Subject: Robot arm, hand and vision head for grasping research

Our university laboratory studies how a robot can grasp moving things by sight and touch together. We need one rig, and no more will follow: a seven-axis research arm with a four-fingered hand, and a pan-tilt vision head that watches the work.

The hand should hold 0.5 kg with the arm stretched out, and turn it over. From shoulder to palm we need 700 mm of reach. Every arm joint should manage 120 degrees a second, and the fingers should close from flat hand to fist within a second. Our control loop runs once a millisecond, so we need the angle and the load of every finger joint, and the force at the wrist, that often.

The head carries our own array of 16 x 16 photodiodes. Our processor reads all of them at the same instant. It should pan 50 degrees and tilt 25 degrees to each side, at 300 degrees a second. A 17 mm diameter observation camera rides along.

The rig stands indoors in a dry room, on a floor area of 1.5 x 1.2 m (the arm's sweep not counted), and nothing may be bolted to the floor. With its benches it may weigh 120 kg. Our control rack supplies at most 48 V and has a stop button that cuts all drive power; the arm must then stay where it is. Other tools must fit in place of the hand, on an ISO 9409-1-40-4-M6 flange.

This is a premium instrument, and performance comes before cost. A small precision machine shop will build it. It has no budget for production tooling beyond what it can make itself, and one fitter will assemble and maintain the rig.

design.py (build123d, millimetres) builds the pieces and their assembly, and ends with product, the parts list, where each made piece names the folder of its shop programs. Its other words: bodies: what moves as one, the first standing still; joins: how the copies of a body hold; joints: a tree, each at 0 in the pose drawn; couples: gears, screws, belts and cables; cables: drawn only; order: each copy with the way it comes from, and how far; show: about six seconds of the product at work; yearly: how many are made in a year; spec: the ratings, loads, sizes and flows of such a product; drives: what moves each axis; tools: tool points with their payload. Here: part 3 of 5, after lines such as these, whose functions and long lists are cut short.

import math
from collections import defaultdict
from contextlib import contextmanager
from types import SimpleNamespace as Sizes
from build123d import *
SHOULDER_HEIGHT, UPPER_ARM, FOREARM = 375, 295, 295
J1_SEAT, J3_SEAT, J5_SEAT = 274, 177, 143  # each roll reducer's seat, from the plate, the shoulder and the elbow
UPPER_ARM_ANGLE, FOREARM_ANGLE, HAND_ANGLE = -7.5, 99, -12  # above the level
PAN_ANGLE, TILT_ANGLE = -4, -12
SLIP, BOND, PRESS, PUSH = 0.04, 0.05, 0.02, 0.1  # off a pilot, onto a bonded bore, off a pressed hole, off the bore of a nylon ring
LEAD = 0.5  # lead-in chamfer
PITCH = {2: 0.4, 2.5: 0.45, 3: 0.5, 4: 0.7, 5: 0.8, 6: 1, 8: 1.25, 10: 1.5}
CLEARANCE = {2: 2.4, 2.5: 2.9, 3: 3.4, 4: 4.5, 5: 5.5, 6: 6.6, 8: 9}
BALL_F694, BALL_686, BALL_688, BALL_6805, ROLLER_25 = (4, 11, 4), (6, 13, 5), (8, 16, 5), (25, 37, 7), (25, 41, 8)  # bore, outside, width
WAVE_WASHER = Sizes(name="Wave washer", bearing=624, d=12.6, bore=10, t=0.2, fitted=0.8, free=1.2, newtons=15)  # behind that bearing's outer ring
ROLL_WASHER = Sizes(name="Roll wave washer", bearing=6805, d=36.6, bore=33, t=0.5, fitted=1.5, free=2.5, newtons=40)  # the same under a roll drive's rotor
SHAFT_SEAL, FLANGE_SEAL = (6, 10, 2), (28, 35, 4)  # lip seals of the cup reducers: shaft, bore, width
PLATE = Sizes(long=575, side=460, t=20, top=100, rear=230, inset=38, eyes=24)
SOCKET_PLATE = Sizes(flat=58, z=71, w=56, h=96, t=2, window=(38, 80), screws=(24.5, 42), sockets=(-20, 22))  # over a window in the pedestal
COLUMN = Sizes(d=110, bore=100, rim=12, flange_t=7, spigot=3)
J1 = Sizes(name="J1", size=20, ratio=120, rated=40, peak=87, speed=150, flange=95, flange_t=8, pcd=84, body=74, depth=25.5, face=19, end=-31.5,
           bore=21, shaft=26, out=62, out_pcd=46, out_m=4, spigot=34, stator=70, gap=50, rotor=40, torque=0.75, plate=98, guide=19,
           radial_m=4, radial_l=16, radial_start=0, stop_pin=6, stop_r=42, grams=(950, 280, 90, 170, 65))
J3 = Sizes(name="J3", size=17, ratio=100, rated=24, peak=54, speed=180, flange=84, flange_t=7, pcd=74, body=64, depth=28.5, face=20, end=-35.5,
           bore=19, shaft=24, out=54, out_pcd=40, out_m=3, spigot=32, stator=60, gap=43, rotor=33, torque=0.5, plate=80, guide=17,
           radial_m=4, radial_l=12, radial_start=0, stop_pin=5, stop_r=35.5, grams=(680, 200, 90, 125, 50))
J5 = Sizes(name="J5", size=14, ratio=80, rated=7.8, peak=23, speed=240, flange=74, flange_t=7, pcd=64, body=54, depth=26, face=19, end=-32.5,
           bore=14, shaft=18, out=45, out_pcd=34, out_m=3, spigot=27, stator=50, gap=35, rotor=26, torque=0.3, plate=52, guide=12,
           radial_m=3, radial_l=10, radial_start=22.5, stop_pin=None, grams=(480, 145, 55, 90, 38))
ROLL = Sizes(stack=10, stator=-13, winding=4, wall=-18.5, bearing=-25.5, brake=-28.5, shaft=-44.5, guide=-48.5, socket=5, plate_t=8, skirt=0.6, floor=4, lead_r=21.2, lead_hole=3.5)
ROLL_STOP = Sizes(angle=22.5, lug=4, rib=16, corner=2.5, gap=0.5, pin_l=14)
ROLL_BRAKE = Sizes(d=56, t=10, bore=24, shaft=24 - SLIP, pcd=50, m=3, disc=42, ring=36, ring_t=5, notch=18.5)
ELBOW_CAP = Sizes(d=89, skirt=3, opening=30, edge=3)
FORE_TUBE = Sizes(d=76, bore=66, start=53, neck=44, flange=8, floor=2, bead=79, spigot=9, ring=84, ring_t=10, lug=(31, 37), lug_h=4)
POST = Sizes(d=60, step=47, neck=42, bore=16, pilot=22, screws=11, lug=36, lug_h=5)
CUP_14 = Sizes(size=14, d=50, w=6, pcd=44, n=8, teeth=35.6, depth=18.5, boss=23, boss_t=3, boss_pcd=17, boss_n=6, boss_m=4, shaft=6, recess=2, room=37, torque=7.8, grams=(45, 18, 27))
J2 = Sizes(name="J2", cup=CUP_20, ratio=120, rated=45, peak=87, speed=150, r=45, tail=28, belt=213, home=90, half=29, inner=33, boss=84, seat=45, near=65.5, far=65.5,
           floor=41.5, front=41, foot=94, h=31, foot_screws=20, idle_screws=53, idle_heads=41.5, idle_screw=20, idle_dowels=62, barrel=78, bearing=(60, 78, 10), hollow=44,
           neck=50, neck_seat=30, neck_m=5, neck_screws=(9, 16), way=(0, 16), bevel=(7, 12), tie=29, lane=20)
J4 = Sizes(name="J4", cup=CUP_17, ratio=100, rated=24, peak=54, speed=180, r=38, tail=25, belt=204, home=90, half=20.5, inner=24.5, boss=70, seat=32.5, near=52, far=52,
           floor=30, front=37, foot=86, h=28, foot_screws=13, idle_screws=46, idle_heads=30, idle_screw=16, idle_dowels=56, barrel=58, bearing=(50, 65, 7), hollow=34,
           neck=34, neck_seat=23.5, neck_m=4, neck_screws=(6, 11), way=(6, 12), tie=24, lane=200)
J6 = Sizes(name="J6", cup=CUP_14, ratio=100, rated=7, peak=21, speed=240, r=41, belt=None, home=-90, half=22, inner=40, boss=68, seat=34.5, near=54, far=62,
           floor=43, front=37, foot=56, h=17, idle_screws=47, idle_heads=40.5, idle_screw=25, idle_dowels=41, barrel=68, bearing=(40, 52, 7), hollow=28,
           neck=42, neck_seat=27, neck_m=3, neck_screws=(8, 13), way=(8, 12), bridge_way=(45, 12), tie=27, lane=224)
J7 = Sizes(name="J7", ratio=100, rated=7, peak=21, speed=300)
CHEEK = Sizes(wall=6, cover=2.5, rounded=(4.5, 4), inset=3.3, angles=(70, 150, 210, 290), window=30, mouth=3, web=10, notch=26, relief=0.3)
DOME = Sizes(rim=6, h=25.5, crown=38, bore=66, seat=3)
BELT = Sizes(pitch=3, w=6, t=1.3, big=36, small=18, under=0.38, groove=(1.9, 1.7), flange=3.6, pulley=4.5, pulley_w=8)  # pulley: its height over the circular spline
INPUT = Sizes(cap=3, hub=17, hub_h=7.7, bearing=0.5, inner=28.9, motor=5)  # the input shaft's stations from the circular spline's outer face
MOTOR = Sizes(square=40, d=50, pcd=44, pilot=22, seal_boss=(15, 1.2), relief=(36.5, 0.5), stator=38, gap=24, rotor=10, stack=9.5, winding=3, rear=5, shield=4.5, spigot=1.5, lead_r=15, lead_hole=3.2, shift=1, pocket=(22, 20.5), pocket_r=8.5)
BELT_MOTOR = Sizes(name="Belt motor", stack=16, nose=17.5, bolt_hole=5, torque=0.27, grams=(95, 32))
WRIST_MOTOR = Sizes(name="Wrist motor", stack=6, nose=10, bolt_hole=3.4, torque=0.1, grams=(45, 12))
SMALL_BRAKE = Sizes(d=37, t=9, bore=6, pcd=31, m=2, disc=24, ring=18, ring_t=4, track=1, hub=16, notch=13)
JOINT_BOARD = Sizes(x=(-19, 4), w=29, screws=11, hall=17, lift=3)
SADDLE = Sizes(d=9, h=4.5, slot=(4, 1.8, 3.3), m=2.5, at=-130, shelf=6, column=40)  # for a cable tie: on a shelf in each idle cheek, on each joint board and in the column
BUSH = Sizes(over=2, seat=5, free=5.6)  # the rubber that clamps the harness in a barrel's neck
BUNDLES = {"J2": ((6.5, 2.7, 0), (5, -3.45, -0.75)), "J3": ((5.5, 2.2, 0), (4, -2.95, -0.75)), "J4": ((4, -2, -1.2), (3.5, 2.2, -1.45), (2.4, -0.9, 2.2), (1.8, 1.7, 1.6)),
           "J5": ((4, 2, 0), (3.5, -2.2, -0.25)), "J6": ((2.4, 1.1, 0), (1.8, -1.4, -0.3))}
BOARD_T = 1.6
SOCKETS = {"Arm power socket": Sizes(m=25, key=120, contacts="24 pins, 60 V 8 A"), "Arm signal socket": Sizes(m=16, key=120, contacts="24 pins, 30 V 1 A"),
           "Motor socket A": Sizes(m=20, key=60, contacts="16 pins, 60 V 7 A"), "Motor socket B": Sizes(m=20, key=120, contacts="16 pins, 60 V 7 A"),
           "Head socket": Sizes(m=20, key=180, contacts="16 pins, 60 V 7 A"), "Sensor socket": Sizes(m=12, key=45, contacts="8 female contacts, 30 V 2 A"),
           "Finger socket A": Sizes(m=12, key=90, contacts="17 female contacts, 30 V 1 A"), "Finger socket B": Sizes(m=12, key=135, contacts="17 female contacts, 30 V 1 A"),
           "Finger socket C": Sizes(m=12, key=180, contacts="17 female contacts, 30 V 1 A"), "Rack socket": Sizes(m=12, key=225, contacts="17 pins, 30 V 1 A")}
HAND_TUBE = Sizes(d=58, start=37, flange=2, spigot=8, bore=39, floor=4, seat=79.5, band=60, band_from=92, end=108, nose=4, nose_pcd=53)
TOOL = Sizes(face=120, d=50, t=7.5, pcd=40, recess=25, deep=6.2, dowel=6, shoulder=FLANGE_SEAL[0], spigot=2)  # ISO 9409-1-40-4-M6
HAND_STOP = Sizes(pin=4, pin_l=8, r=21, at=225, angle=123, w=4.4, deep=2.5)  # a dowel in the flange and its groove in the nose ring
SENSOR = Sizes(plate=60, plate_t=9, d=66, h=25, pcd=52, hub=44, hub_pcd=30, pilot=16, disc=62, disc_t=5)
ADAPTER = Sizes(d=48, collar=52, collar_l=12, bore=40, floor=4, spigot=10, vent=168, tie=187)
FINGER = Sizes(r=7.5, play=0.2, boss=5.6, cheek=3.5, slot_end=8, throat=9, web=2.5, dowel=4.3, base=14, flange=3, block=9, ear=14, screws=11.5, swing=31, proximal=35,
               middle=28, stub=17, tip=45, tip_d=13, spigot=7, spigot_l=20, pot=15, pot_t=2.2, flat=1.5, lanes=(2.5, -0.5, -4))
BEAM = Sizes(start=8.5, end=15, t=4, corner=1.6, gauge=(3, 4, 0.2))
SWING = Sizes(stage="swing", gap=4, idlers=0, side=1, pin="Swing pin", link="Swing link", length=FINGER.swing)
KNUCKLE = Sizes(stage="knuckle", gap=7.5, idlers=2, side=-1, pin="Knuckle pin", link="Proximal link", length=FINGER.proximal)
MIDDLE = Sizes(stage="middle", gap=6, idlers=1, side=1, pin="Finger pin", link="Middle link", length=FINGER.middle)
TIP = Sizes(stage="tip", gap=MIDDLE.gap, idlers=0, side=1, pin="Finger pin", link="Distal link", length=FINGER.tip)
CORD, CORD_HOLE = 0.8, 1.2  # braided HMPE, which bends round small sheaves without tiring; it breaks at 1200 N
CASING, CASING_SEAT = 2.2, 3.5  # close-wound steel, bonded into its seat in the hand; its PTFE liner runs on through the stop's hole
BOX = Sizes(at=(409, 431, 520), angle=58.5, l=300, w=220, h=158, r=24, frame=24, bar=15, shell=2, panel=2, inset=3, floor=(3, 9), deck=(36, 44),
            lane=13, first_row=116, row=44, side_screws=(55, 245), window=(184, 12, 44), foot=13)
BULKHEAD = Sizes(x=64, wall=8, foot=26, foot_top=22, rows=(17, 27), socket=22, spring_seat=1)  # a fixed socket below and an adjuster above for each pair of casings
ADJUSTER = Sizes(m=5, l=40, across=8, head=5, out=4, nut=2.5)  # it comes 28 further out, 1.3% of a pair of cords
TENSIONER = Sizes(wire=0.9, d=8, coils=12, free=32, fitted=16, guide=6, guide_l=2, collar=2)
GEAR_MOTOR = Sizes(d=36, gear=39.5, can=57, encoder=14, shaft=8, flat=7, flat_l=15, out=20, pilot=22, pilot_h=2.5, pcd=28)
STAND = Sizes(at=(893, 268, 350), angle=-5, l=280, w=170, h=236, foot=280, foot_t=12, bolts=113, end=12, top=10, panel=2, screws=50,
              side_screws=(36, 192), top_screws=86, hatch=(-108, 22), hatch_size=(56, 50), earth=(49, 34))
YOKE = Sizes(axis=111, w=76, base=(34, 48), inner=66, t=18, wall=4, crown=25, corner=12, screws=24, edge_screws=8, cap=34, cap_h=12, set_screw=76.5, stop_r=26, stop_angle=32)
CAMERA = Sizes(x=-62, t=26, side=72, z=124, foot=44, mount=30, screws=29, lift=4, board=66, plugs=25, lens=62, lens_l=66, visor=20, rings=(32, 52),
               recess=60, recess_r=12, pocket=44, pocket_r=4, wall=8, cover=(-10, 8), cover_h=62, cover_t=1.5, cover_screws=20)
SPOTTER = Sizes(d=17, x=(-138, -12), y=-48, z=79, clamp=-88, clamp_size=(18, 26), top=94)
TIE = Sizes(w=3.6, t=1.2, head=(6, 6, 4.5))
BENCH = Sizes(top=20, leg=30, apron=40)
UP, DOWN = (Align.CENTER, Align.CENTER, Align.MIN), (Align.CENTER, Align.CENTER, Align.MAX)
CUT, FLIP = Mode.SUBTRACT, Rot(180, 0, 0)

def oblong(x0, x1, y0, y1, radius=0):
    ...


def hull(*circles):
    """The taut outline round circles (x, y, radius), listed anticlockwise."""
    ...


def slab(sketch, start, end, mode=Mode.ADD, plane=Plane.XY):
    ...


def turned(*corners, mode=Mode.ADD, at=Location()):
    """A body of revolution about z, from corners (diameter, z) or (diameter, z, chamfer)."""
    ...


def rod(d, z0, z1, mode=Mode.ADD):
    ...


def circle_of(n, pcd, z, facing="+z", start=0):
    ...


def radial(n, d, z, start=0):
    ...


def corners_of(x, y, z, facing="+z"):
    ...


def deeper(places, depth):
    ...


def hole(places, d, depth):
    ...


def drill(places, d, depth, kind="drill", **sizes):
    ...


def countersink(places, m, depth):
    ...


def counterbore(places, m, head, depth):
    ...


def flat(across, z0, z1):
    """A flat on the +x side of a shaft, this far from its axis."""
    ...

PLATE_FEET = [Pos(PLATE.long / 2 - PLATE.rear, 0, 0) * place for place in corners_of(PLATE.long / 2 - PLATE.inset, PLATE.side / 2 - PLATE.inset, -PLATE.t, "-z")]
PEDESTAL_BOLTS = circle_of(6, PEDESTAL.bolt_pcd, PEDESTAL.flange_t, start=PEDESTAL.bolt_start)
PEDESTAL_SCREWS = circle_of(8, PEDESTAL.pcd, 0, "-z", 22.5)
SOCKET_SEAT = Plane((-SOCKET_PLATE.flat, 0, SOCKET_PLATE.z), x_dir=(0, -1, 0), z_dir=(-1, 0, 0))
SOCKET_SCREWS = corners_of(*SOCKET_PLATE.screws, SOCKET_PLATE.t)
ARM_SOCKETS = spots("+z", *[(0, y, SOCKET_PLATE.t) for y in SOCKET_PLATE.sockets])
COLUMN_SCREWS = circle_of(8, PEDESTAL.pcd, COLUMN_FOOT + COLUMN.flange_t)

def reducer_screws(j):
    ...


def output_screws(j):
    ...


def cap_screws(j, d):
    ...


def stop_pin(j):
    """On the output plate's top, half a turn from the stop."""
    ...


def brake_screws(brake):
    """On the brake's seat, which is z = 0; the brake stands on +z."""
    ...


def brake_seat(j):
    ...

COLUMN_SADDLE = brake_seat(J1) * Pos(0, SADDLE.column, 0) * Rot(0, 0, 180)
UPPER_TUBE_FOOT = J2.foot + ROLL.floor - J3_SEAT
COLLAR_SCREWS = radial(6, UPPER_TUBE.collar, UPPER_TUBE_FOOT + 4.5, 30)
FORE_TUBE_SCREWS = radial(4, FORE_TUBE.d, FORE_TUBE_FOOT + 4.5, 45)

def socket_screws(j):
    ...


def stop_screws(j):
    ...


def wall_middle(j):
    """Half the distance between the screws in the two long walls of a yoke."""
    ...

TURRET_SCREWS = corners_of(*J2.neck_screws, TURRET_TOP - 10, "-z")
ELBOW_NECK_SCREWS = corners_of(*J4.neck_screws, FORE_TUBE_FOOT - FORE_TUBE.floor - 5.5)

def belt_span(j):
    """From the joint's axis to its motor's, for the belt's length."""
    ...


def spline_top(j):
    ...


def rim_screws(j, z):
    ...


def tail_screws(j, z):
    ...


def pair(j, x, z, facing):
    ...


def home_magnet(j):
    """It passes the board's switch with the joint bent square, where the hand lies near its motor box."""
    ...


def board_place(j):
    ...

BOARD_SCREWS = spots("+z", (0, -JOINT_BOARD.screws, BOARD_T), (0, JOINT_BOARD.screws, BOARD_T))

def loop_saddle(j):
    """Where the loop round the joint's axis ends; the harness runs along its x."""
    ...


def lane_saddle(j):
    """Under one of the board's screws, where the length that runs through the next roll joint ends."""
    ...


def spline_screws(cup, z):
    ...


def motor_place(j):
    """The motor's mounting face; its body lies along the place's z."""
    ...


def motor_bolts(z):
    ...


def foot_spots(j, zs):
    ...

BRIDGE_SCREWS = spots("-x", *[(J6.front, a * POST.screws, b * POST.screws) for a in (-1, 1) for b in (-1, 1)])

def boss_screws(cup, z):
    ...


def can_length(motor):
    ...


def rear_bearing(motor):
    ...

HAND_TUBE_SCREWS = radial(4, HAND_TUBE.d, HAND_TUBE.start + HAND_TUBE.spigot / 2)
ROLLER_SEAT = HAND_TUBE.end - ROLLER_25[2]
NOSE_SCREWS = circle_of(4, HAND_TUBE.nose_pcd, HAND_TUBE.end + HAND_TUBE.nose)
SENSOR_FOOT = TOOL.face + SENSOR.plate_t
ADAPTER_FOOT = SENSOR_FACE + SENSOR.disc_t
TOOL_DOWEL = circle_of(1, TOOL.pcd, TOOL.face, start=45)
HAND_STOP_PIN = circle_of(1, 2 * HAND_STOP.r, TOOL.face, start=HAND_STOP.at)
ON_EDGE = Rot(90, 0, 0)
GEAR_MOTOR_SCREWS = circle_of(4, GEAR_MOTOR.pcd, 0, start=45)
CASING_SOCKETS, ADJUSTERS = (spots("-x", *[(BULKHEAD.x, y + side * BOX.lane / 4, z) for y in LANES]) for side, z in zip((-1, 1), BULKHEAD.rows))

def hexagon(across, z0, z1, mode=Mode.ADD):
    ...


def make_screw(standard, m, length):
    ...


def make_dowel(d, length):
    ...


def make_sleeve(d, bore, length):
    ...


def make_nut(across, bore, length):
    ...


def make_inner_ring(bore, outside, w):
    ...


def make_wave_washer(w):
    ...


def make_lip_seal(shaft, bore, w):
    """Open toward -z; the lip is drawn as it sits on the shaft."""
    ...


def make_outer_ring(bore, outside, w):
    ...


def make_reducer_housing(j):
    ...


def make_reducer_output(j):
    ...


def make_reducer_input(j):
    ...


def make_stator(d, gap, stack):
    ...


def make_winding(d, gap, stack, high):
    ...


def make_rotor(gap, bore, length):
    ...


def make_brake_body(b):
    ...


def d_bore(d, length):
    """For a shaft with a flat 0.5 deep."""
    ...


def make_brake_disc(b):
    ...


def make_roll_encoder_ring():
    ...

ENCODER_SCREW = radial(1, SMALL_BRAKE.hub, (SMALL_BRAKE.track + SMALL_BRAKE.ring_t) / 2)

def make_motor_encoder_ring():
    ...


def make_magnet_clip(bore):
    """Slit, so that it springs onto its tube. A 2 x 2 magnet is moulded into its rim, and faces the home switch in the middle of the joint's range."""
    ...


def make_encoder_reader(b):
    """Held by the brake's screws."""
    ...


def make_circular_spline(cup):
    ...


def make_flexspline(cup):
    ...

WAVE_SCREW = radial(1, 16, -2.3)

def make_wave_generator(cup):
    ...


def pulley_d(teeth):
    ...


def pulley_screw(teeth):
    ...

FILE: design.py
def make_pulley(teeth, recess=0):
    """The small one has flanges; the belt slides sideways onto the large one, which has a recess."""
    d, w, rim = pulley_d(teeth), BELT.pulley_w, pulley_d(teeth) + BELT.flange
    hollow = [(6, INPUT.hub_h + 0.3 - BELT.pulley), (recess, INPUT.hub_h + 0.3 - BELT.pulley), (recess, 0)] if recess else [(6, 0)]
    outside = [(d, 0), (d, w)] if recess else [(rim, 0), (rim, 0.7), (d, 0.7), (d, w - 0.7), (rim, w - 0.7), (rim, w)]
    with BuildPart() as wheel:
        turned(*outside, (6, w), *hollow)
        with Locations((0, 0, w / 2)):
            with PolarLocations(d / 2 - 0.2, teeth, start_angle=180 / teeth):
                Box(*BELT.groove, w if recess else w - 1.4, mode=CUT)
        drill(pulley_screw(teeth), 3, d / 2 - 1)
    return wheel.part


def make_belt(j):
    big, small = pulley_d(BELT.big) / 2, pulley_d(BELT.small) / 2
    with BuildPart() as belt:
        slab(hull((0, 0, big + BELT.t), (belt_span(j), 0, small + BELT.t)), 0, BELT.w)
        slab(hull((0, 0, big), (belt_span(j), 0, small)), 0, BELT.w, CUT)
    return belt.part


def make_gear_motor(encoder):
    g, end = GEAR_MOTOR, -GEAR_MOTOR.gear - GEAR_MOTOR.can
    tail = [(g.d - 4, end), (g.d - 4, end - g.encoder, 1), (0, end - g.encoder)] if encoder else [(0, end)]
    with BuildPart() as motor:
        turned((g.shaft + 0.2, -7), (g.shaft + 0.2, g.pilot_h), (g.pilot, g.pilot_h), (g.pilot, 0), (g.d, 0, 0.4), (g.d, -g.gear), (g.d - 1, -g.gear), (g.d - 1, end, 1), *tail, (0, -7))
        drill(GEAR_MOTOR_SCREWS, 3, 7)
    return motor.part


def make_gear_motor_shaft():
    g = GEAR_MOTOR
    with BuildPart() as shaft:
        turned((0, -6.8), (g.shaft, -6.8), (g.shaft, g.out, 0.4), (0, g.out))
        flat(g.flat - g.shaft / 2, g.out - g.flat_l, g.out)
    return shaft.part


# ---------------------------------------------------------------- bought: sensors, optics, fittings, benches
def make_force_sensor():
    s = SENSOR
    with BuildPart() as sensor:
        turned((0, 2.2), (s.pilot, 2.2), (s.pilot, 0), (s.d, 0, 1), (s.d, 5), (s.d - 2, 5), (s.d - 2, 7), (s.d, 7), (s.d, s.h - 1, 1), (s.hub, s.h - 1), (s.hub, s.h),
               (s.pilot, s.h), (s.pilot, s.h - 2.2), (0, s.h - 2.2))
        counterbore(circle_of(4, s.pcd, s.h, start=45), 4, s.h - 9, s.h)
        drill(circle_of(4, s.hub_pcd, s.h), 4, 9)
        turned((0, -1), (9, -1), (9, 7, 1), (0, 7), at=radial(1, s.d, 16)[0])  # its cable's gland
    return sensor.part


def make_potentiometer():
    with BuildPart() as case:
        turned((6.6, 0), (FINGER.pot, 0), (FINGER.pot, FINGER.pot_t), (4.6, FINGER.pot_t), (4.6, FINGER.pot_t - 0.4), (6.6, FINGER.pot_t - 0.4))
        slab(oblong(-FINGER.pot / 2 - 2, -FINGER.pot / 2 + 1, -3, 3), 0, 1.2)  # terminals
    return case.part


def make_potentiometer_rotor():
    with BuildPart() as rotor:
        rod(6.4, 0.2, FINGER.pot_t - 0.5)
        d_bore(BALL_F694[0], FINGER.pot_t)
    return rotor.part


def make_strain_gauge():
    with BuildPart() as foil:
        Box(*BEAM.gauge, align=UP)
    return foil.part


def make_adjuster():
    a, top = ADJUSTER, ADJUSTER.head + TENSIONER.guide_l
    with BuildPart() as screw:
        rod(a.m, -a.l, 0)
        hexagon(a.across, 0, a.head)
        rod(TENSIONER.guide, a.head, top)
        rod(CORD_HOLE, -a.l, top, CUT)
        rod(CASING + 0.1, top - BULKHEAD.socket, top, CUT)
    return screw.part


def make_casing_collar():
    t = TENSIONER
    with BuildPart() as collar:
        turned((CASING, -t.guide_l), (t.guide, -t.guide_l, 0.3), (t.guide, 0), (t.d, 0), (t.d, t.collar), (CASING + 1.4, t.collar), (CASING + 1.4, t.collar + 5), (CASING, t.collar + 5))
    return collar.part


def make_socket(m, key):
    with BuildPart() as socket:
        turned((0, -10), (m, -10, LEAD), (m, 0), (m + 5, 0), (m + 5, 3), (m + 2, 3), (m + 2, 12, LEAD), (m - 2, 12), (m - 2, 7), (0, 7))
        for angle, half in ((0, 1), (key, 0.5)):
            slab(Rot(0, 0, angle) * oblong(m / 2 - 2, m / 2 - 0.5, -half, half), 7, 12)
    return socket.part


def make_plug(w, h, corner, bore, length):
    """Both halves, mated, on their cable; the latch lies flush."""
    with BuildPart() as plug:
        slab(oblong(-w / 2, w / 2, -h / 2, h / 2, corner), 0, length)
        slab(oblong(-w / 8, w / 8, h / 2 - 0.5, h), length / 4, 3 * length / 4, CUT)
        rod(bore, 0, length, CUT)
    return plug.part


def make_saddle():
    s, (wide, low, high) = SADDLE, SADDLE.slot
    with BuildPart() as saddle:
        rod(s.d, 0, s.h)
        slab(oblong(-wide / 2, wide / 2, -s.d, s.d), low, high, CUT)
        rod(2.24 * s.m + 0.3, low, s.h, CUT)
        countersink([Pos(0, 0, low)], s.m, low)
    return saddle.part


def make_bush(d, bundle):
    """A slit leads to each hole."""
    with BuildPart() as bush:
        rod(d, 0, BUSH.free)
        for size, u, v in bundle:
            hole([Pos(u, v, BUSH.free)], size, BUSH.free)
            slab(Pos(u, v) * Rot(0, 0, math.degrees(math.atan2(v, u))) * oblong(0, d, -0.1, 0.1), 0, BUSH.free, CUT)
    return bush.part


def make_gland():
    with BuildPart() as gland:
        turned((5.2, -8), (12, -8), (12, 5.5), (16.8, 5.5), (16.8, 22, -5), (5.2, 22))
        hexagon(15, 0, 3.5)
        rod(5.2, 0, 3.5, CUT)
    return gland.part


def make_foot():
    under = PLATE.top - PLATE.t
    with BuildPart() as foot:
        turned((0, 8), (62, 8), (62, 22), (70, 22), (70, 30, -6), (44, 38), (18, 38), (18, under), (10, under), (10, under + 11, 1), (0, under + 11))
    return foot.part


def make_foot_pad():
    with BuildPart() as pad:
        turned((0, 0), (70, 0, -3), (72, 22), (62, 22), (62, 8), (0, 8))
    return pad.part


def make_foot_wheel():
    with BuildPart() as wheel:
        turned((18, 42), (46, 42, 3), (46, 62, 3), (24, 62), (24, 76), (18, 76))
        with Locations((0, 0, 52)):
            with PolarLocations(25, 8):
                Cylinder(5, 20, mode=CUT)
    return wheel.part


def make_rubber_foot():
    with BuildPart() as foot:
        turned((CLEARANCE[5], 0), (20, 0), (20, -BOX.foot, -2), (CLEARANCE[5], -BOX.foot))
    return foot.part


def make_magnet():
    with BuildPart() as disc:
        rod(3, 0, 2)
    return disc.part

def make_lens():
    c = CAMERA
    grooves = [corner for z in c.rings for corner in ((c.lens, z), (c.lens - 2, z), (c.lens - 2, z + 8), (c.lens, z + 8))]
    with BuildPart() as barrel_:
        turned((26, -7), (c.mount, -7), (c.mount, 0), (c.lens - 6, 0), (c.lens - 6, 5), (c.lens + 2, 5, 1), (c.lens + 2, 13, 1), (c.lens - 2, 13), (c.lens - 2, 16), (c.lens + 2, 16, 1),
               (c.lens + 2, 26, 1), (c.lens, 26), *grooves, (c.lens, c.lens_l, 1), (47, c.lens_l), (47, c.lens_l - 7.2), (50, c.lens_l - 7.2), (50, c.lens_l - 10), (26, 20))
    return barrel_.part


def make_lens_ring():
    with BuildPart() as grip:
        turned((CAMERA.lens - 2, 0), (CAMERA.lens + 1, 0, LEAD), (CAMERA.lens + 1, 8, LEAD), (CAMERA.lens - 2, 8))
    return grip.part


def make_lens_glass():
    with BuildPart() as glass:
        turned((0, 0), (50, 0), (50, 2), (36, 5), (18, 7), (0, 7.5))
    return glass.part


def make_spotter():
    length = SPOTTER.x[1] - SPOTTER.x[0]
    with BuildPart() as camera:
        turned((0, 0), (9, 0), (9, 16), (SPOTTER.d, 20), (SPOTTER.d, length - 18), (21, length - 18, 1), (21, length, 2), (10, length), (10, length - 3), (0, length - 3))
    return camera.part


def make_loom_plug():
    with BuildPart() as plug:
        slab(oblong(0, 34, -38, 38, 3), 0, 22)
        slab(oblong(34, 42, -32, 32), 4, 18)
    return plug.part


def make_cable_tie(*circles):
    """Drawn tight round these circles; its head lies under the first."""
    x, y, r = circles[0]
    with BuildPart() as tie:
        slab(hull(*[(x, y, r + TIE.t) for x, y, r in circles]), -TIE.w / 2, TIE.w / 2)
        with Locations((x, y - r - TIE.head[2] / 2 - 0.2, 0)):
            Box(TIE.head[0], TIE.head[2], TIE.head[1])
        slab(hull(*circles), -TIE.w, TIE.w, CUT)
    return tie.part


def make_bench(bench, height, bolts, d, depth):
    (long, wide), b = bench.size, BENCH
    with BuildPart() as table:
        Box(long, wide, b.top, align=DOWN)
        with Locations((0, 0, -b.top)):
            Box(long - b.leg, wide - b.leg, b.apron, align=DOWN)
            Box(long - b.leg - 8, wide - b.leg - 8, b.apron, align=DOWN, mode=CUT)
            with GridLocations(long - 2 * b.leg, wide - 2 * b.leg, 2, 2):
                Box(b.leg, b.leg, height - b.top, align=DOWN)
        drill(bolts, d, depth)
    return table.part


# ================================================================ where every piece goes, on which body, and in which order
pieces, shapes, places = {}, {}, defaultdict(list)
bodies, joins, joints, couples, drives, cables = defaultdict(list, ground=[]), [], [], [], [], []
benches = [[]]  # the order of assembly, and above it the groups being built aside
ALUMINIUM, HARD, SHEET = "aluminium 6061-T6", "aluminium 7075-T6", "aluminium 5052-H32"
STEEL, SHAFT, PIN_STEEL = "mild steel S235", "stainless steel 303", "stainless steel 420"
PALE, BRIGHT, BLACK = "#cfcfb2 paint", "#e2e2d4 paint", "#24251f paint"
CAP, BUTTON, SUNK, GRUB = "ISO4762", "ISO7380", "ISO10642", "ISO4026"


def point(frame, *local):
    return [round(v, 3) for v in (frame * Pos(*local or (0, 0, 0))).position]


def heading(frame, *local):
    return [round(v, 6) for v in ((frame * Pos(*local or (0, 0, 1))).position - frame.position).normalized()]


def made(material, finish, *names):
    for name in names:
        folder = name.lower().replace(" ", "_")
        pieces[name], shapes[name] = {"folder": folder, "material": material, "finish": finish}, (globals()["make_" + folder],)


def bought(name, sold_as, shape, *sizes, **facts):
    pieces[name], shapes[name] = {"bought": sold_as, **facts}, (shape, *sizes)
    return name


def threads(spots_, m, depth, male=False, pitch=None):
    return [{"male": male, "d": m, "pitch": pitch or PITCH[m], "from": point(spot), "to": point(spot, 0, 0, -depth)} for spot in spots_]


def copy(piece, body, place, *held):
    """One more copy of a piece; held: the copy that it is joined to, and how."""
    places[piece].append(place)
    name = f"{piece}-{len(places[piece])}"
    bodies[body].append(name)
    if held:
        joins.append([name, *held])
    return name


def step(names, frame=None, way=1, travel=60, **how):
    """The next step of the order: these copies come from the frame's +z, or with way = -1 from its -z."""
    start = frame is None or not benches[-1]
    benches[-1].append({"put": list(names), **how} if start else {"put": list(names), "from": heading(frame, 0, 0, way), "travel": travel})


def fit(piece, body, place, *held, way=1, travel=60, along=None):
    name = copy(piece, body, place, *held)
    step([name], along or place, way, travel)
    return name


@contextmanager
def aside(name, frame, way=1, travel=150):
    """What is fitted inside is built on the bench, and then put in as one."""
    benches.append([])
    yield
    steps = benches.pop()
    benches[-1].append({"group": name, "steps": steps})
    step(["@" + name], frame, way, travel)


def screws(standard, m, length, body, frame, spots_, sunk=0, travel=None):
    """Class 10.9, set with threadlocker, which also seals the through threads of the greased reducers."""
    kind = {CAP: "Cap screw", BUTTON: "Button screw", SUNK: "Countersunk screw", GRUB: "Set screw"}[standard]
    piece = bought(f"{kind} M{m}x{length}", f"{standard} M{m}x{length}", make_screw, standard, m, length, finish="zinc steel")
    batches = defaultdict(list)
    for spot in deeper(spots_, sunk):
        batches[tuple(heading(frame * spot))].append((copy(piece, body, frame * spot), frame * spot))
    for batch in batches.values():
        step([name for name, _ in batch], batch[0][1], travel=travel or length + max(sunk, 0) + 3)


def dowels(d, length, body, frame, spots_, depth, host, hardened=False):
    if hardened:
        piece = bought(f"Stop pin {d}x{length}", f"hardened dowel pin {d} m6 x {length}, steel, ISO 8734", make_dowel, d, length, material="hardened steel, 60 HRC", finish="ground steel",
                       grams=round(0.0062 * d ** 2 * length, 1))
    else:
        piece = bought(f"Dowel {d}x{length}", f"ISO2338 {d}x{length}", make_dowel, d, length)
    step([copy(piece, body, frame * spot, host, "press") for spot in deeper(spots_, depth)], frame * spots_[0], travel=depth + 2)


def bearing(size, place, inner, outer, way=1, travel=40):
    """Both rings, on the bodies inner and outer."""
    title = "Crossed roller bearing" if size == ROLLER_25 else "Bearing"
    label = "x".join(map(str, size))
    sold_as = {BALL_686: "BEARING 686", BALL_688: "BEARING 688", BALL_6805: "BEARING 6805", ROLLER_25: f"sealed crossed roller bearing {label}",
               BALL_F694: f"flanged shielded ball bearing F694ZZ {label}, 350 N static"}.get(size, f"sealed ball bearing {label}")
    grams, rings = 0.0042 * (size[1] ** 2 - size[0] ** 2) * size[2], []
    for side, shape, body, share in (("inner", make_inner_ring, inner, 0.3), ("outer", make_outer_ring, outer, 0.7)):
        facts = {} if sold_as.startswith("BEARING") else dict(material="bearing steel", finish="bright steel", grams=round(share * grams, 1))
        rings.append(copy(bought(f"{title} {label} {side} ring", sold_as, shape, *size, **facts), body, place))
    step(rings, place, way, travel)
    return rings


def pressed(rings, shaft, housing):
    # journals are k5 and are drawn at the bearing's own size
    joins.extend([[rings[0], shaft, "press"], [rings[1], housing, "press"]])


def fit_wave_washer(w, place, body, travel):
    piece = bought(w.name, f"wave spring washer for bearing {w.bearing}, {w.d} x {w.bore} x {w.t}, free height {w.free}, {w.newtons} N at {w.fitted}", make_wave_washer, w,
                   material="spring steel", finish="bright steel", grams=round(0.0062 * (w.d ** 2 - w.bore ** 2) * w.t, 2), flexible=True)
    fit(piece, body, place, travel=travel)


def fit_seal(size, body, place, host, way=1):
    """Its lip faces the grease, toward the place's -z."""
    label = "x".join(map(str, size))
    piece = bought(f"Lip seal {label}", f"rotary lip seal G {label}, steel-cased NBR", make_lip_seal, *size, material="rubber NBR", finish="black rubber", grams=round(size[1] * size[2] / 60, 1))
    fit(piece, body, place, host, "press", way=way, travel=size[2] + 12)


def hinge(name, on, moves, frame, span=None, pose=0, way=1):
    joints.append({"name": name, "type": "hinge", "on": on, "moves": moves, "at": point(frame), "axis": heading(frame, 0, 0, way)})
    if span:
        joints[-1]["range"] = [span[0] - pose, span[1] - pose]


def drive(name, motor, j, brake=True):
    drives.append({"joint": name, "by": list(motor), "rated": j.rated, "peak": j.peak, "speed": j.speed, "brake": brake})


made(STEEL, "#3b3a33 paint", "Floor plate")
made(STEEL, "blackened steel", "Pedestal flange", "Pedestal", "J1 stop", "J3 stop")
made(ALUMINIUM, PALE, "Column", "Turret", "Shoulder barrel", "Shoulder yoke", "Shoulder cheek", "Shoulder cover", "Shoulder collar", "Upper arm", "Elbow cap",
     "Elbow yoke", "Elbow cheek", "Elbow cover", "Elbow barrel", "Elbow neck", "Forearm", "Forearm ring", "Wrist post", "Wrist yoke", "Wrist cheek", "Wrist cover",
     "Dome plate", "Wrist dome", "Wrist barrel", "Wrist neck", "Hand tube")
made(ALUMINIUM, "aluminium", "J1 output plate", "J3 output plate", "J5 output plate", "J1 guide tube", "J3 guide tube", "J5 guide tube", "Shoulder input cap",
     "Elbow input cap", "Belt motor can", "Wrist motor can", "End shield", "Sensor plate", "Box floor", "Motor deck", "Motor plate", "Bulkhead")
made(ALUMINIUM, "#4a4a40 paint", "Tilt cap")
pieces["Bulkhead"]["threads"] = threads(ADJUSTERS, ADJUSTER.m, BULKHEAD.wall)
made(SHAFT, "stainless steel", "J1 rotor shaft", "J3 rotor shaft", "J5 rotor shaft", "Input shaft", "Belt motor shaft", "Wrist motor shaft", "Shoulder clamp ring",
     "Elbow clamp ring", "Wrist clamp ring", "Capstan", "Pan spindle", "Trunnion")
made(HARD, "aluminium", "Output hub", "Tool flange", "Finger pulley")
made(ALUMINIUM, BRIGHT, "Hand adapter", "Palm", "Knuckle guard", "Thumb plate")
made(HARD, BRIGHT, "Finger base", "Swing base", "Swing link", "Proximal link", "Middle link", "Distal link")
made(SHEET, BRIGHT, "Palm cover")
made(SHEET, "#b9bdb0 paint", "Box shell", "Front panel", "Blanking plate", "Rear panel", "Amplifier tray", "Amplifier cover")
made(ALUMINIUM, BLACK, "Nose ring", "Hand plate", "Box frame", "Stand foot", "Stand front", "Stand rear", "Stand top", "Pan neck", "Yoke base", "Yoke cheek", "Block side",
     "Block end", "Block lid", "Camera body", "Spotter clamp")
made(SHEET, BLACK, "Socket plate", "Stand panel", "Hatch", "Camera cover")
made("brass C360", "brass", "Idler")
made("spring steel", "bright steel", "Casing spring")
made(PIN_STEEL, "stainless steel", "Finger pin", "Knuckle pin", "Swing pin")
made("silicone", "#e8e6c8 plastic", "Fingertip")
made("FR4", "green", "Joint board", "Amplifier board", "Pixel board")

ONWARD, BACK = Rot(0, 90, 0), Rot(0, 0, 180)
BASE = Pos(0, 0, PLATE.top)
ROLL_1 = BASE * Pos(0, 0, J1_SEAT) * Rot(0, 0, 90)
SHOULDER = BASE * Pos(0, 0, SHOULDER_HEIGHT) * ON_EDGE
YOKE_2, BARREL_2 = SHOULDER * Rot(0, 0, UPPER_ARM_ANGLE), SHOULDER * Rot(0, 0, -90)
ROLL_3 = YOKE_2 * Pos(J3_SEAT, 0, 0) * ONWARD
YOKE_4 = YOKE_2 * Pos(UPPER_ARM, 0, 0) * BACK
BARREL_4 = YOKE_4 * BACK * Rot(0, 0, FOREARM_ANGLE - UPPER_ARM_ANGLE)
ROLL_5 = BARREL_4 * Pos(J5_SEAT, 0, 0) * ONWARD
YOKE_6 = BARREL_4 * Pos(FOREARM, 0, 0) * BACK
BARREL_6 = YOKE_6 * BACK * Rot(0, 0, HAND_ANGLE - FOREARM_ANGLE)
ROLL_7, HAND = BARREL_6 * ONWARD, BARREL_6 * Rot(-90, 0, 0)
MOTOR_BOX = Pos(*BOX.at) * Rot(0, 0, BOX.angle)
STAND_BASE = Pos(*STAND.at) * Rot(0, 0, STAND.angle)
STAND_TOP = STAND_BASE * Pos(0, 0, STAND.h)
PAN = STAND_TOP * Rot(0, 0, PAN_ANGLE)
TILT = PAN * Pos(0, 0, YOKE.axis) * Rot(0, TILT_ANGLE, 0)


# ---------------------------------------------------------------- drives
def fit_stator(title, d, gap, stack, high, torque, grams, body, place, host, travel):
    sold_as = f"frameless servo motor {d} x {stack}, 48 V, {torque} N m"
    iron = bought(f"{title} stator", sold_as, make_stator, d, gap, stack, material="laminated silicon steel", finish="steel", grams=round(0.65 * grams))
    coils = bought(f"{title} winding", sold_as, make_winding, d, gap, stack, high, material="copper, potted", finish="copper", grams=round(0.35 * grams))
    names = [copy(iron, body, place, host, "glue"), copy(coils, body, place)]
    step(names, place, travel=travel)
    return names[0], sold_as


def rotor_piece(title, sold_as, gap, bore, length, grams):
    return bought(f"{title} rotor", sold_as, make_rotor, gap, bore, length, material="steel ring with neodymium magnets", finish="nickel", grams=grams)


def fit_lead_bush(d, length, body, mouth, host):
    """Lines the hole of a stator's lead."""
    piece = bought(f"Lead bush {d}x{length:g}", f"insulating bush {d} x 2.6 x {length:g}", make_sleeve, d, 2.6, length, material="silicone rubber", finish="black rubber", grams=0.03)
    fit(piece, body, mouth * Pos(0, 0, -length), host, "press", travel=length + 3)


def fit_brake_and_encoder(b, place, body, rotor):
    """Gives the encoder's ring, which comes off again for service."""
    if b is ROLL_BRAKE:
        title, torque, grams, screw, kind = "Roll", 0.8, 130, 16, "push-on ring of ferrite-filled nylon, Hall home switch"
        shape, facts = make_roll_encoder_ring, dict(material="PA12", finish="black plastic", grams=11)
    else:
        title, torque, grams, screw, kind = "Motor", 0.3, 55, 14, "ring on a set-screw hub"
        shape, facts = make_motor_encoder_ring, dict(material="steel", finish="nickel", grams=6, threads=threads(ENCODER_SCREW, 2, (b.hub - b.bore + 1) / 2))
    brake = f"slim spring-applied brake {torque} N m, 24 V 5 W, bore {b.bore}"
    encoder = f"absolute magnetic encoder {b.ring}, 17 bits, turns counted on battery, RS-485, 5 V, {kind}"
    step([copy(bought(f"{title} brake", brake, make_brake_body, b, material="steel", finish="blackened steel", grams=grams), body, place),
          copy(bought(f"{title} brake disc", brake, make_brake_disc, b, material="steel and friction lining", finish="steel", grams=round(grams / 8)), rotor, place)], place)
    reader = copy(bought(f"{title} encoder reader", encoder, make_encoder_reader, b, material="FR4", finish="green", grams=round(b.d / 8)), body, place * Pos(0, 0, b.t))
    track_place = place * Pos(0, 0, b.t + 0.5)
    track = copy(bought(f"{title} encoder ring", encoder, shape, **facts), rotor, track_place)
    step([reader, track], place)
    if b is SMALL_BRAKE:
        screws(GRUB, 2, 5, rotor, track_place, ENCODER_SCREW, sunk=(b.hub - b.bore + 1) / 2 - 5)
    screws(CAP, b.m, screw, body, place, brake_screws(b), sunk=-b.t - 1.5)
    return track


def fit_roll_drive(j, frame, tube, fixed, output):
    """A roll joint's drive in its tube, up to the output plate."""
    rotor, e = j.name + " rotor", j.end
    unit = f"strain wave reducer, hollow unit {j.size}, {j.ratio} to 1, {j.rated} N m, bore {j.bore}"
    housing = fit(tube, fixed, frame)
    fit_wave_washer(ROLL_WASHER, frame * Pos(0, 0, e + ROLL.bearing - ROLL_WASHER.fitted), fixed, 90)
    rings = bearing(BALL_6805, frame * Pos(0, 0, e + ROLL.bearing), rotor, fixed, travel=90)
    stator, motor = fit_stator(j.name, j.stator, j.gap, ROLL.stack, ROLL.winding, j.torque, j.grams[3], fixed, frame * Pos(0, 0, e + ROLL.stator), housing, 80)
    with aside(j.name + " reducer", frame, travel=110):
        parts = [copy(bought(f"{j.name} reducer housing", unit, make_reducer_housing, j, material="alloy steel", finish="grey steel", grams=j.grams[0]), fixed, frame),
                 copy(bought(f"{j.name} reducer output", unit, make_reducer_output, j, material="bearing steel", finish="bright steel", grams=j.grams[1],
                             threads=threads(deeper(output_screws(j), ROLL.plate_t), j.out_m, 8)), output, frame),
                 copy(bought(f"{j.name} reducer input", unit, make_reducer_input, j, material="alloy steel", finish="bright steel", grams=j.grams[2]), rotor, frame)]
        step(parts)
        shaft = fit(f"{j.name} rotor shaft", rotor, frame, way=-1)
        screws(GRUB, 3, 4, rotor, frame, socket_screws(j))
        magnets = fit(rotor_piece(j.name, motor, j.gap, j.rotor, ROLL.stack + 2, j.grams[4]), rotor, frame * Pos(0, 0, e + ROLL.stator - 1), shaft, "glue", way=-1)
    joins.append([rings[0], shaft, "press"])  # a sleeve backs the inner ring from below while the shaft goes in; the outer ring floats
    if j is J5:
        fit("Forearm ring", fixed, frame)
        screws(SUNK, 3, 16, fixed, frame, circle_of(8, j.pcd, FORE_TUBE.ring_t))
    else:
        fit(j.name + " stop", fixed, frame)
        screws(SUNK, 3, 20, fixed, frame, stop_screws(j))
        screws(CAP, 3, 16, fixed, frame, reducer_screws(j)[2:])
    fit_lead_bush(ROLL.lead_hole, ROLL.wall - ROLL.brake, fixed, frame * brake_seat(j) * Pos(ROLL.lead_r, 0, 0), housing)
    joins.append([fit_brake_and_encoder(ROLL_BRAKE, frame * brake_seat(j), fixed, rotor), shaft, "press"])
    plate = fit(f"{j.name} output plate", output, frame)
    screws(CAP, j.out_m, 10, output, frame, output_screws(j), sunk=j.out_m + 0.5)
    if j.stop_pin:
        dowels(j.stop_pin, ROLL_STOP.pin_l, output, frame, stop_pin(j), ROLL_STOP.pin_l, plate, hardened=True)
    guide = fit(f"{j.name} guide tube", output, frame, plate, "glue", travel=120)
    magnet = bought(f"{j.name} home magnet", f"sensor magnet in a slit nylon clip for a {j.guide} tube", make_magnet_clip, j.guide, material="PA6", finish="black plastic", grams=1)
    fit(magnet, output, frame * Pos(0, 0, e + ROLL.guide), guide, "clamp", way=-1)
    hinge(j.name, fixed, output, frame, (-170, 170))
    hinge(rotor, fixed, rotor, frame)
    couples.append({"follows": rotor, "drive": j.name, "ratio": -j.ratio, "between": [parts[2], parts[1]], "unit": True})
    drive(j.name, (stator, magnets), j)


def fit_motor(motor, place, body, rotor):
    """One of the four small servo motors, with brake and encoder; gives its stator and rotor."""
    length = can_length(motor)
    can = fit(motor.name + " can", body, place)
    front = bearing(BALL_686, place * Pos(0, 0, 1), rotor, body)
    stator, sold_as = fit_stator(motor.name, MOTOR.stator, MOTOR.gap, motor.stack, MOTOR.winding, motor.torque, motor.grams[0], body, place * Pos(0, 0, MOTOR.stack), can, 40)
    with aside(rotor + " spindle", place, travel=70):
        shaft = fit(motor.name + " shaft", rotor, place)
        magnets = fit(rotor_piece(motor.name, sold_as, MOTOR.gap, MOTOR.rotor, motor.stack, motor.grams[1]), rotor, place * Pos(0, 0, MOTOR.stack), shaft, "glue")
    rear = bearing(BALL_686, place * Pos(0, 0, rear_bearing(motor)), rotor, body)
    fit_wave_washer(WAVE_WASHER, place * Pos(0, 0, rear_bearing(motor) + BALL_686[2]), body, 30)
    shield = fit("End shield", body, place * Pos(0, 0, length))
    joins.extend([[front[0], shaft, "press"], [front[1], can, "glue" if motor is WRIST_MOTOR else "press"]])  # retaining compound takes a wave generator's thrust
    if motor is WRIST_MOTOR:
        fit_seal(SHAFT_SEAL, body, place * Pos(0, 0, -MOTOR.seal_boss[1]), can, way=-1)
    joins.append([rear[0], shaft, "press"])
    fit_lead_bush(MOTOR.lead_hole, MOTOR.shield + MOTOR.spigot, body, place * Pos(MOTOR.lead_r, 0, length + MOTOR.shield), shield)
    fit_brake_and_encoder(SMALL_BRAKE, place * Pos(0, 0, length + MOTOR.shield), body, rotor)
    return stator, magnets


def cup_piece(cup, ratio, part):
    shape, grams, finish = {"circular spline": (make_circular_spline, cup.grams[0], "grey steel"), "flexspline": (make_flexspline, cup.grams[1], "bright steel"),
                            "wave generator": (make_wave_generator, cup.grams[2], "bright steel")}[part]
    tapped = {"threads": threads(WAVE_SCREW, 3, 8 - cup.shaft / 2)} if part == "wave generator" else {}
    sold_as = f"strain wave reducer, cup set {cup.size} with inward hub and {cup.boss_n} x M{cup.boss_m} output, {ratio} to 1, {cup.torque} N m"
    return bought(f"Size {cup.size} {part}", sold_as, shape, cup, material="alloy steel", finish=finish, grams=grams, **tapped)


def fit_cup(j, cup, seat_, turned_seat, fixed, output, ring_name, screw):
    """Flexspline, its clamp ring and the circular spline."""
    flex = fit(cup_piece(cup, j.ratio, "flexspline"), output, turned_seat, travel=80)
    fit(ring_name, output, turned_seat * Pos(0, 0, cup.boss_t - cup.depth), travel=80)
    screws(CAP, cup.boss_m, screw, output, turned_seat, boss_screws(cup, cup.boss_t - cup.depth + 2.5), travel=80)
    fit(cup_piece(cup, j.ratio, "circular spline"), fixed, seat_)
    return flex


def fit_wave_generator(j, cup, place, rotor):
    wave = fit(cup_piece(cup, j.ratio, "wave generator"), rotor, place, way=-1)
    screws(GRUB, 3, 4, rotor, place, WAVE_SCREW, sunk=4.5 - cup.shaft / 2)
    return wave


def fit_pulley(teeth, place, body, recess=0):
    piece = bought(f"Pulley {teeth} teeth", f"timing pulley 3 mm GT, {teeth} teeth, 6 mm belt, bore 6, {'no' if recess else 'two'} flanges", make_pulley, teeth, recess, material="aluminium", finish="aluminium",
                   grams=round(teeth ** 2 / 85), threads=threads(pulley_screw(teeth), 3, pulley_d(teeth) / 2 - 3))
    wheel = fit(piece, body, place)
    screws(GRUB, 3, 4, body, place, pulley_screw(teeth), sunk=pulley_d(teeth) / 2 - 6.5)
    return wheel


def fit_cable_tie(name, length, body, place, host, *circles):
    piece = bought(name, f"cable tie {TIE.w} x {length}, nylon, 180 N", make_cable_tie, *circles, material="PA6", finish="black plastic", grams=round(length / 250, 1), flexible=True)
    step([copy(piece, body, place, host, "tie")], in_place="tied")


def bundle_height(bundle):
    """From a saddle's foot to the middle of the bundle on it."""
    return SADDLE.h + max(size / 2 - v for size, _, v in bundle)


def fit_clamp(joint, body, place, screw):
    """A saddle, and the tie that holds on it what crosses this joint."""
    s, bundle = SADDLE, BUNDLES[joint]
    saddle = fit(bought("Tie saddle", f"cable tie saddle {s.d} x {s.h}, for a countersunk M{s.m} screw", make_saddle, material="PA66", finish="black plastic", grams=0.2), body, place, travel=25)
    screws(SUNK, s.m, screw, body, place, [Pos(0, 0, s.slot[1])])
    edge = (s.h - s.slot[2]) / 2
    circles = [(u, -bundle_height(bundle) - v, size / 2) for size, u, v in bundle] + [(side * (s.d / 2 - edge / 2), edge - s.h, edge) for side in (-1, 1)]
    outermost = [max(circles, key=lambda circle: circle[0] * math.sin(turn) - circle[1] * math.cos(turn) + circle[2]) for turn in map(math.radians, range(0, 360, 5))]
    fit_cable_tie(f"{joint} harness tie", 140, body, place * Plane((0, 0, 0), x_dir=(0, -1, 0), z_dir=(1, 0, 0)).location, saddle, *dict.fromkeys(outermost))


def fit_barrel(j, title, frame, body, fork):
    """A barrel with its two bearings, its home magnet, and the bush that its neck squeezes round the harness."""
    part, d = fit(title + " barrel", body, frame), j.way[1] + BUSH.over
    rings = [bearing(j.bearing, side * Pos(0, 0, j.half), body, fork) for side in (frame, frame * FLIP)]
    fit(bought("Home magnet", "MAGNET 3x2", make_magnet), body, frame * home_magnet(j) * Pos(0, 0, -2), part, "glue")
    bush = bought(title + " bush", f"slit cable gland insert {d} x {BUSH.free}, {len(BUNDLES[j.name])} holes", make_bush, d + PUSH, BUNDLES[j.name], material="rubber CR", finish="black rubber", grams=1)
    fit(bush, body, frame * FLIP * Plane.YZ.offset(j.neck_seat - BUSH.seat).location * Pos(0, j.way[0], 0), part, "press", travel=20)
    pressed(rings[0], part, title + " yoke-1")
    pressed(rings[1], part, title + " cheek-1")
    return part


def fit_cover(j, piece, body, frame, width):
    fit(piece, body, frame * Pos(0, 0, width))
    screws(BUTTON, 2.5, 8, body, frame, rim_screws(j, width + CHEEK.cover) + tail_screws(j, width + CHEEK.cover))


def close_fork(j, title, frame, body):
    """The idle cheek with its junction board and the two clamps of the harness; its cover waits for the plugs."""
    far = frame * FLIP
    dowels(3, 8, body, frame, pair(j, j.idle_dowels, -j.half, "-z"), 4.5, title + " yoke-1")
    fit(title + " cheek", body, far)
    screws(CAP, 3, j.idle_screw, body, far, pair(j, j.idle_screws, j.idle_heads, "+z"), travel=60)
    spacer = bought("Spacer 5x3", "aluminium spacer 5 x 2.7 x 3", make_sleeve, 5, 2.7, JOINT_BOARD.lift, material="aluminium", finish="aluminium", grams=0.1)
    board = far * board_place(j)
    step([copy(spacer, body, board * spot) for spot in deeper(BOARD_SCREWS, BOARD_T + JOINT_BOARD.lift)], far)
    fit("Joint board", body, board)
    screws(CAP, 2.5, 10, body, board, BOARD_SCREWS[1:])
    fit_clamp("J3" if j.belt else "J5", body, far * lane_saddle(j), 12)
    fit_clamp(j.name, body, far * loop_saddle(j), 6)


def fit_belt_motor(j, frame, body):
    place = frame * motor_place(j)
    with aside(j.name + " motor", place):
        motor = fit_motor(BELT_MOTOR, place, body, j.name + " motor")
        wheel = fit_pulley(BELT.small, place * FLIP * Pos(0, 0, INPUT.motor + BELT.pulley), j.name + " motor")
    screws(CAP, 3, 40, body, place, motor_bolts(can_length(BELT_MOTOR) + MOTOR.shield), travel=90)
    return motor, wheel


def fit_belt_drive(j, title, frame, barrel_frame, fork, link, motor, small, sense):
    """Reducer, input shaft and belt of the shoulder or the elbow."""
    cup, shaft_body = j.cup, j.name + " input"
    seat_, top = frame * Pos(0, 0, j.seat), frame * Pos(0, 0, spline_top(j))
    fit_wave_washer(WAVE_WASHER, top * Pos(0, 0, -INPUT.inner - BALL_686[2] - WAVE_WASHER.fitted), link, 70)
    bearing(BALL_686, top * Pos(0, 0, -INPUT.inner - BALL_686[2]), shaft_body, link, travel=70)
    flex = fit_cup(j, cup, seat_, barrel_frame * Pos(0, 0, j.seat), fork, link, title + " clamp ring", 16 if j is J2 else 14)
    with aside(j.name + " input", top, travel=70):
        shaft = fit("Input shaft", shaft_body, top)
        wave = fit_wave_generator(j, cup, seat_, shaft_body)
        outer = bearing(BALL_686, top * Pos(0, 0, INPUT.bearing), shaft_body, fork)
        cap = fit(title + " input cap", fork, top)
        fit_seal(SHAFT_SEAL, fork, top * Pos(0, 0, INPUT.hub_h - SHAFT_SEAL[2]), cap)
        big = fit_pulley(BELT.big, top * Pos(0, 0, BELT.pulley), shaft_body, INPUT.hub + 2)
    joins.extend([[outer[0], shaft, "press"], [outer[1], cap, "glue"]])  # retaining compound holds the outer ring against the wave generator's pull
    screws(BUTTON, 3, 16 if j is J2 else 14, fork, top, spline_screws(cup, INPUT.cap))
    belt = copy(bought(title + " belt", f"timing belt round-tooth 3 mm GT, 6 wide, endless, {j.belt} long", make_belt, j, material="rubber", finish="black rubber", grams=3, flexible=True),
                fork, top * Pos(0, 0, BELT.pulley + 1))
    step([belt], in_place="wound")  # hooked over the small pulley and slid onto the large one; the motor is then drawn back to tension it
    fit_cover(j, title + " cover", fork, frame, j.near)
    hinge(shaft_body, fork, shaft_body, frame)
    hinge(j.name + " motor", fork, j.name + " motor", frame * Pos(belt_span(j), 0, 0))
    couples.append({"follows": shaft_body, "drive": j.name, "ratio": sense * j.ratio, "between": [wave, flex], "unit": True})
    couples.append({"follows": j.name + " motor", "drive": shaft_body, "between": [small, big], "belt": belt})
    drive(j.name, motor, j)


def fit_wrist_drive(j, seat_, turned_seat, fixed, output, screw, sense):
    rotor, place = j.name + " rotor", seat_ * Pos(0, 0, CUP_14.w)
    flex = fit_cup(j, CUP_14, seat_, turned_seat, fixed, output, "Wrist clamp ring", screw)
    with aside(j.name + " motor", place, travel=70):
        motor = fit_motor(WRIST_MOTOR, place, fixed, rotor)
        wave = fit_wave_generator(j, CUP_14, seat_, rotor)
    screws(CAP, 3, 35, fixed, place, motor_bolts(can_length(WRIST_MOTOR) + MOTOR.shield), travel=50)
    hinge(rotor, fixed, rotor, seat_)
    couples.append({"follows": rotor, "drive": j.name, "ratio": sense * j.ratio, "between": [wave, flex], "unit": True})
    drive(j.name, motor, j)


def socket_piece(name):
    s = SOCKETS[name]
    return bought(name, f"keyed circular panel socket M{s.m}, second key at {s.key} degrees, {s.contacts}", make_socket, s.m, s.key, material="nickel-plated brass", finish="nickel",
                  grams=round(s.m ** 2 / 12), threads=threads([Location()], s.m, 10, True, 1))


def fit_sockets(names, frame, spots_, sheet):
    sockets, nuts = [], []
    for name, spot in zip(names, spots_):
        m = SOCKETS[name].m
        nut = bought(f"Panel nut M{m}", f"panel nut M{m} x 1", make_nut, m + 3, m, 2.5, material="nickel-plated brass", finish="nickel", grams=2, threads=threads([Pos(0, 0, 2.5)], m, 2.5, pitch=1))
        sockets.append(copy(socket_piece(name), "ground", frame * spot))
        nuts.append(copy(nut, "ground", frame * spot * Pos(0, 0, -sheet - 2.5)))
    step(sockets, frame * spots_[0], travel=15)
    step(nuts, frame * spots_[0], -1, 12)


# ---------------------------------------------------------------- the arm, from the floor outward
def build_base():
    fit("Floor plate", "ground", BASE)
    sold_as = "levelling foot, stud M10, base 72, raised by its handwheel"
    for spot in PLATE_FEET:
        place = Pos(spot.position.X, spot.position.Y, 0)
        step([copy(bought("Foot", sold_as, make_foot, material="zinc steel", finish="zinc steel", grams=380, threads=threads([Pos(0, 0, PLATE.top - PLATE.t) * FLIP], 10, 11, True)), "ground", place),
              copy(bought("Foot pad", sold_as, make_foot_pad, material="polyurethane", finish="#a8351c plastic", grams=55), "ground", place),
              copy(bought("Foot wheel", sold_as, make_foot_wheel, material="PA6", finish="#a8351c plastic", grams=40), "ground", place)], place, -1, 25)
    with aside("pedestal", BASE, travel=30):
        fit("Pedestal flange", "ground", BASE)
        fit("Pedestal", "ground", BASE)
        screws(CAP, 5, 16, "ground", BASE, PEDESTAL_SCREWS, sunk=6)
    screws(CAP, 8, 30, "ground", BASE, PEDESTAL_BOLTS)
    with aside("column", ROLL_1, travel=30):
        fit_roll_drive(J1, ROLL_1, "Column", "ground", "turret")
        fit_clamp("J2", "ground", ROLL_1 * COLUMN_SADDLE, 6)
    screws(CAP, 4, 16, "ground", ROLL_1, COLUMN_SCREWS)


def build_shoulder():
    with aside("turret", ROLL_1, travel=30):
        fit_barrel(J2, "Shoulder", BARREL_2, "turret", "upper arm")
        fit("Turret", "turret", ROLL_1, way=-1)
        screws(CAP, J2.neck_m, 20, "turret", ROLL_1, TURRET_SCREWS, travel=70)
    screws(SUNK, J1.radial_m, J1.radial_l, "turret", ROLL_1, cap_screws(J1, COLUMN.d))
    with aside("upper arm", YOKE_2):
        part = fit("Shoulder yoke", "upper arm", YOKE_2)
        motor, small = fit_belt_motor(J2, YOKE_2, "upper arm")
        dowels(3, 8, "upper arm", YOKE_2, foot_spots(J2, (0,)), 4.5, part)
        fit("Shoulder collar", "upper arm", ROLL_3)
        screws(SUNK, 4, 12, "upper arm", ROLL_3, corners_of(J2.foot_screws, wall_middle(J2), UPPER_TUBE_FOOT))
        with aside("upper arm tube", ROLL_3, travel=30):
            fit_roll_drive(J3, ROLL_3, "Upper arm", "upper arm", "elbow fork")
        screws(BUTTON, 4, 12, "upper arm", ROLL_3, COLLAR_SCREWS)
    close_fork(J2, "Shoulder", YOKE_2, "upper arm")
    hinge("J2", "turret", "upper arm", YOKE_2, (-120, 120), UPPER_ARM_ANGLE - 90)
    fit_belt_drive(J2, "Shoulder", YOKE_2, BARREL_2, "upper arm", "turret", motor, small, 1)

def build_elbow():
    with aside("elbow fork", ROLL_3, travel=40):
        part = fit("Elbow yoke", "elbow fork", YOKE_4)
        motor, small = fit_belt_motor(J4, YOKE_4, "elbow fork")
        dowels(3, 8, "elbow fork", YOKE_4, foot_spots(J4, (0,)), 4.5, part)
        fit("Elbow cap", "elbow fork", ROLL_3, way=-1)
        screws(SUNK, 4, 12, "elbow fork", ROLL_3, corners_of(J4.foot_screws, wall_middle(J4), J3.face + ROLL.plate_t, "-z"), travel=40)
    screws(SUNK, J3.radial_m, J3.radial_l, "elbow fork", ROLL_3, cap_screws(J3, ELBOW_CAP.d))
    with aside("forearm", YOKE_4, -1, 100):
        fit_barrel(J4, "Elbow", BARREL_4, "forearm", "elbow fork")
        fit("Elbow neck", "forearm", ROLL_5)
        screws(CAP, J4.neck_m, 30, "forearm", ROLL_5, ELBOW_NECK_SCREWS, travel=45)
        with aside("forearm tube", ROLL_5, travel=30):
            fit_roll_drive(J5, ROLL_5, "Forearm", "forearm", "wrist fork")
        screws(SUNK, 3, 10, "forearm", ROLL_5, FORE_TUBE_SCREWS)
    close_fork(J4, "Elbow", YOKE_4, "elbow fork")
    hinge("J4", "elbow fork", "forearm", YOKE_4, (-115, 115), FOREARM_ANGLE - UPPER_ARM_ANGLE)  # just past this the forearm meets the fork
    fit_belt_drive(J4, "Elbow", YOKE_4, BARREL_4, "elbow fork", "forearm", motor, small, -1)


def build_hand_tube():
    tube = fit("Hand tube", "wrist", ROLL_7)
    rings = bearing(ROLLER_25, ROLL_7 * Pos(0, 0, ROLLER_SEAT), "hand", "wrist")
    nose = fit("Nose ring", "wrist", ROLL_7)
    screws(SUNK, 2.5, 10, "wrist", ROLL_7, NOSE_SCREWS)
    fit_seal(FLANGE_SEAL, "wrist", ROLL_7 * Pos(0, 0, HAND_TUBE.end), nose)
    pressed(rings, fit("Output hub", "hand", ROLL_7, way=-1, travel=80), tube)
    stop = HAND_STOP
    dowels(stop.pin, stop.pin_l, "hand", ROLL_7, HAND_STOP_PIN, TOOL.face - HAND_TUBE.end - HAND_TUBE.nose + stop.deep - 0.3, fit("Tool flange", "hand", ROLL_7))
    seat_ = ROLL_7 * Pos(0, 0, HAND_TUBE.seat) * FLIP
    hinge("J7", "wrist", "hand", ROLL_7 * Pos(0, 0, HAND_TUBE.end), (-120, 120))  # its encoder's zero is taken once, against the stop
    fit_wrist_drive(J7, seat_, seat_, "wrist", "hand", 20, 1)


def build_wrist():
    fit("Wrist post", "wrist fork", ROLL_5)
    screws(SUNK, J5.radial_m, J5.radial_l, "wrist fork", ROLL_5, cap_screws(J5, POST.d))
    fit("Wrist yoke", "wrist fork", YOKE_6, along=ROLL_5)
    screws(CAP, 4, 20, "wrist fork", YOKE_6, BRIDGE_SCREWS, sunk=7)
    with aside("wrist", YOKE_6, -1, 100):
        fit_barrel(J6, "Wrist", BARREL_6, "wrist", "wrist fork")
        fit("Wrist neck", "wrist", ROLL_7)
        screws(CAP, J6.neck_m, 10, "wrist", ROLL_7, corners_of(*J6.neck_screws, J6.neck_seat + HAND_TUBE.floor), travel=30)
        with aside("hand tube", ROLL_7, travel=30):
            build_hand_tube()
        screws(SUNK, 3, 8, "wrist", ROLL_7, HAND_TUBE_SCREWS)
    close_fork(J6, "Wrist", YOKE_6, "wrist fork")
    hinge("J6", "wrist fork", "wrist", YOKE_6, (-112, 112), HAND_ANGLE - FOREARM_ANGLE)
    fit_wrist_drive(J6, YOKE_6 * Pos(0, 0, J6.seat), BARREL_6 * Pos(0, 0, J6.seat), "wrist fork", "wrist", 14, -1)
    over = J6.near + CHEEK.cover
    fit("Dome plate", "wrist fork", YOKE_6 * Pos(0, 0, J6.near))
    screws(BUTTON, 2.5, 8, "wrist fork", YOKE_6, tail_screws(J6, over))
    fit("Wrist dome", "wrist fork", YOKE_6 * Pos(0, 0, over))
    screws(CAP, 2.5, 10, "wrist fork", YOKE_6, rim_screws(J6, over + DOME.seat), travel=30)


def close_arm():
    """Once the harness is plugged."""
    for j, title, frame, body in ((J2, "Shoulder", YOKE_2, "upper arm"), (J4, "Elbow", YOKE_4, "elbow fork"), (J6, "Wrist", YOKE_6, "wrist fork")):
        fit_cover(j, title + " cover", body, frame * FLIP, j.far)
    seat_ = BASE * SOCKET_SEAT.location
    with aside("socket plate", seat_, travel=30):
        fit("Socket plate", "ground", seat_)
        fit_sockets(("Arm power socket", "Arm signal socket"), seat_, ARM_SOCKETS, SOCKET_PLATE.t)
    screws(BUTTON, 3, 8, "ground", seat_, SOCKET_SCREWS)


def build_sensor():
    s = SENSOR
    with aside("sensor plate", ROLL_7, travel=15):
        dowels(TOOL.dowel, 12, "hand", ROLL_7, [spot * FLIP for spot in TOOL_DOWEL], 7, fit("Sensor plate", "hand", ROLL_7))
    screws(SUNK, 6, 16, "hand", ROLL_7, circle_of(4, TOOL.pcd, SENSOR_FOOT))
    fit(bought("Force sensor", "six-axis force and torque sensor 66, 200 N, 12 N m, 12 V", make_force_sensor, material="aluminium", finish="aluminium", grams=200,
               threads=threads(circle_of(4, s.hub_pcd, s.h), 4, 9)), "hand", ROLL_7 * Pos(0, 0, SENSOR_FOOT))
    screws(CAP, 4, 16, "hand", ROLL_7, circle_of(4, s.pcd, SENSOR_FOOT + 9, start=45), travel=40)
    fit("Hand plate", "hand", ROLL_7)
    fit("Hand adapter", "hand", ROLL_7)
    screws(CAP, 4, 16, "hand", ROLL_7, circle_of(4, s.hub_pcd, ADAPTER_FOOT + ADAPTER.floor), travel=65)


# ---------------------------------------------------------------- the hand
FINGER_KINDS = (SWING, KNUCKLE, MIDDLE, TIP)
TIED_CABLES = ((-18, 19.2, 2.3), (-21.1, 15.7, 2.3), (-21.4, -16.6, 3.05))  # y, z and radius of the hand cables where they lie on the adapter
finger_joints = []  # each with its finger, kind, angle, bodies and frames


def finger_range(finger, stage):
    return {"swing": (-30, 30) if finger == "thumb" else (-20, 20), "knuckle": (-45, 60) if finger == "thumb" else (-30, 90)}.get(stage, (0, 90))
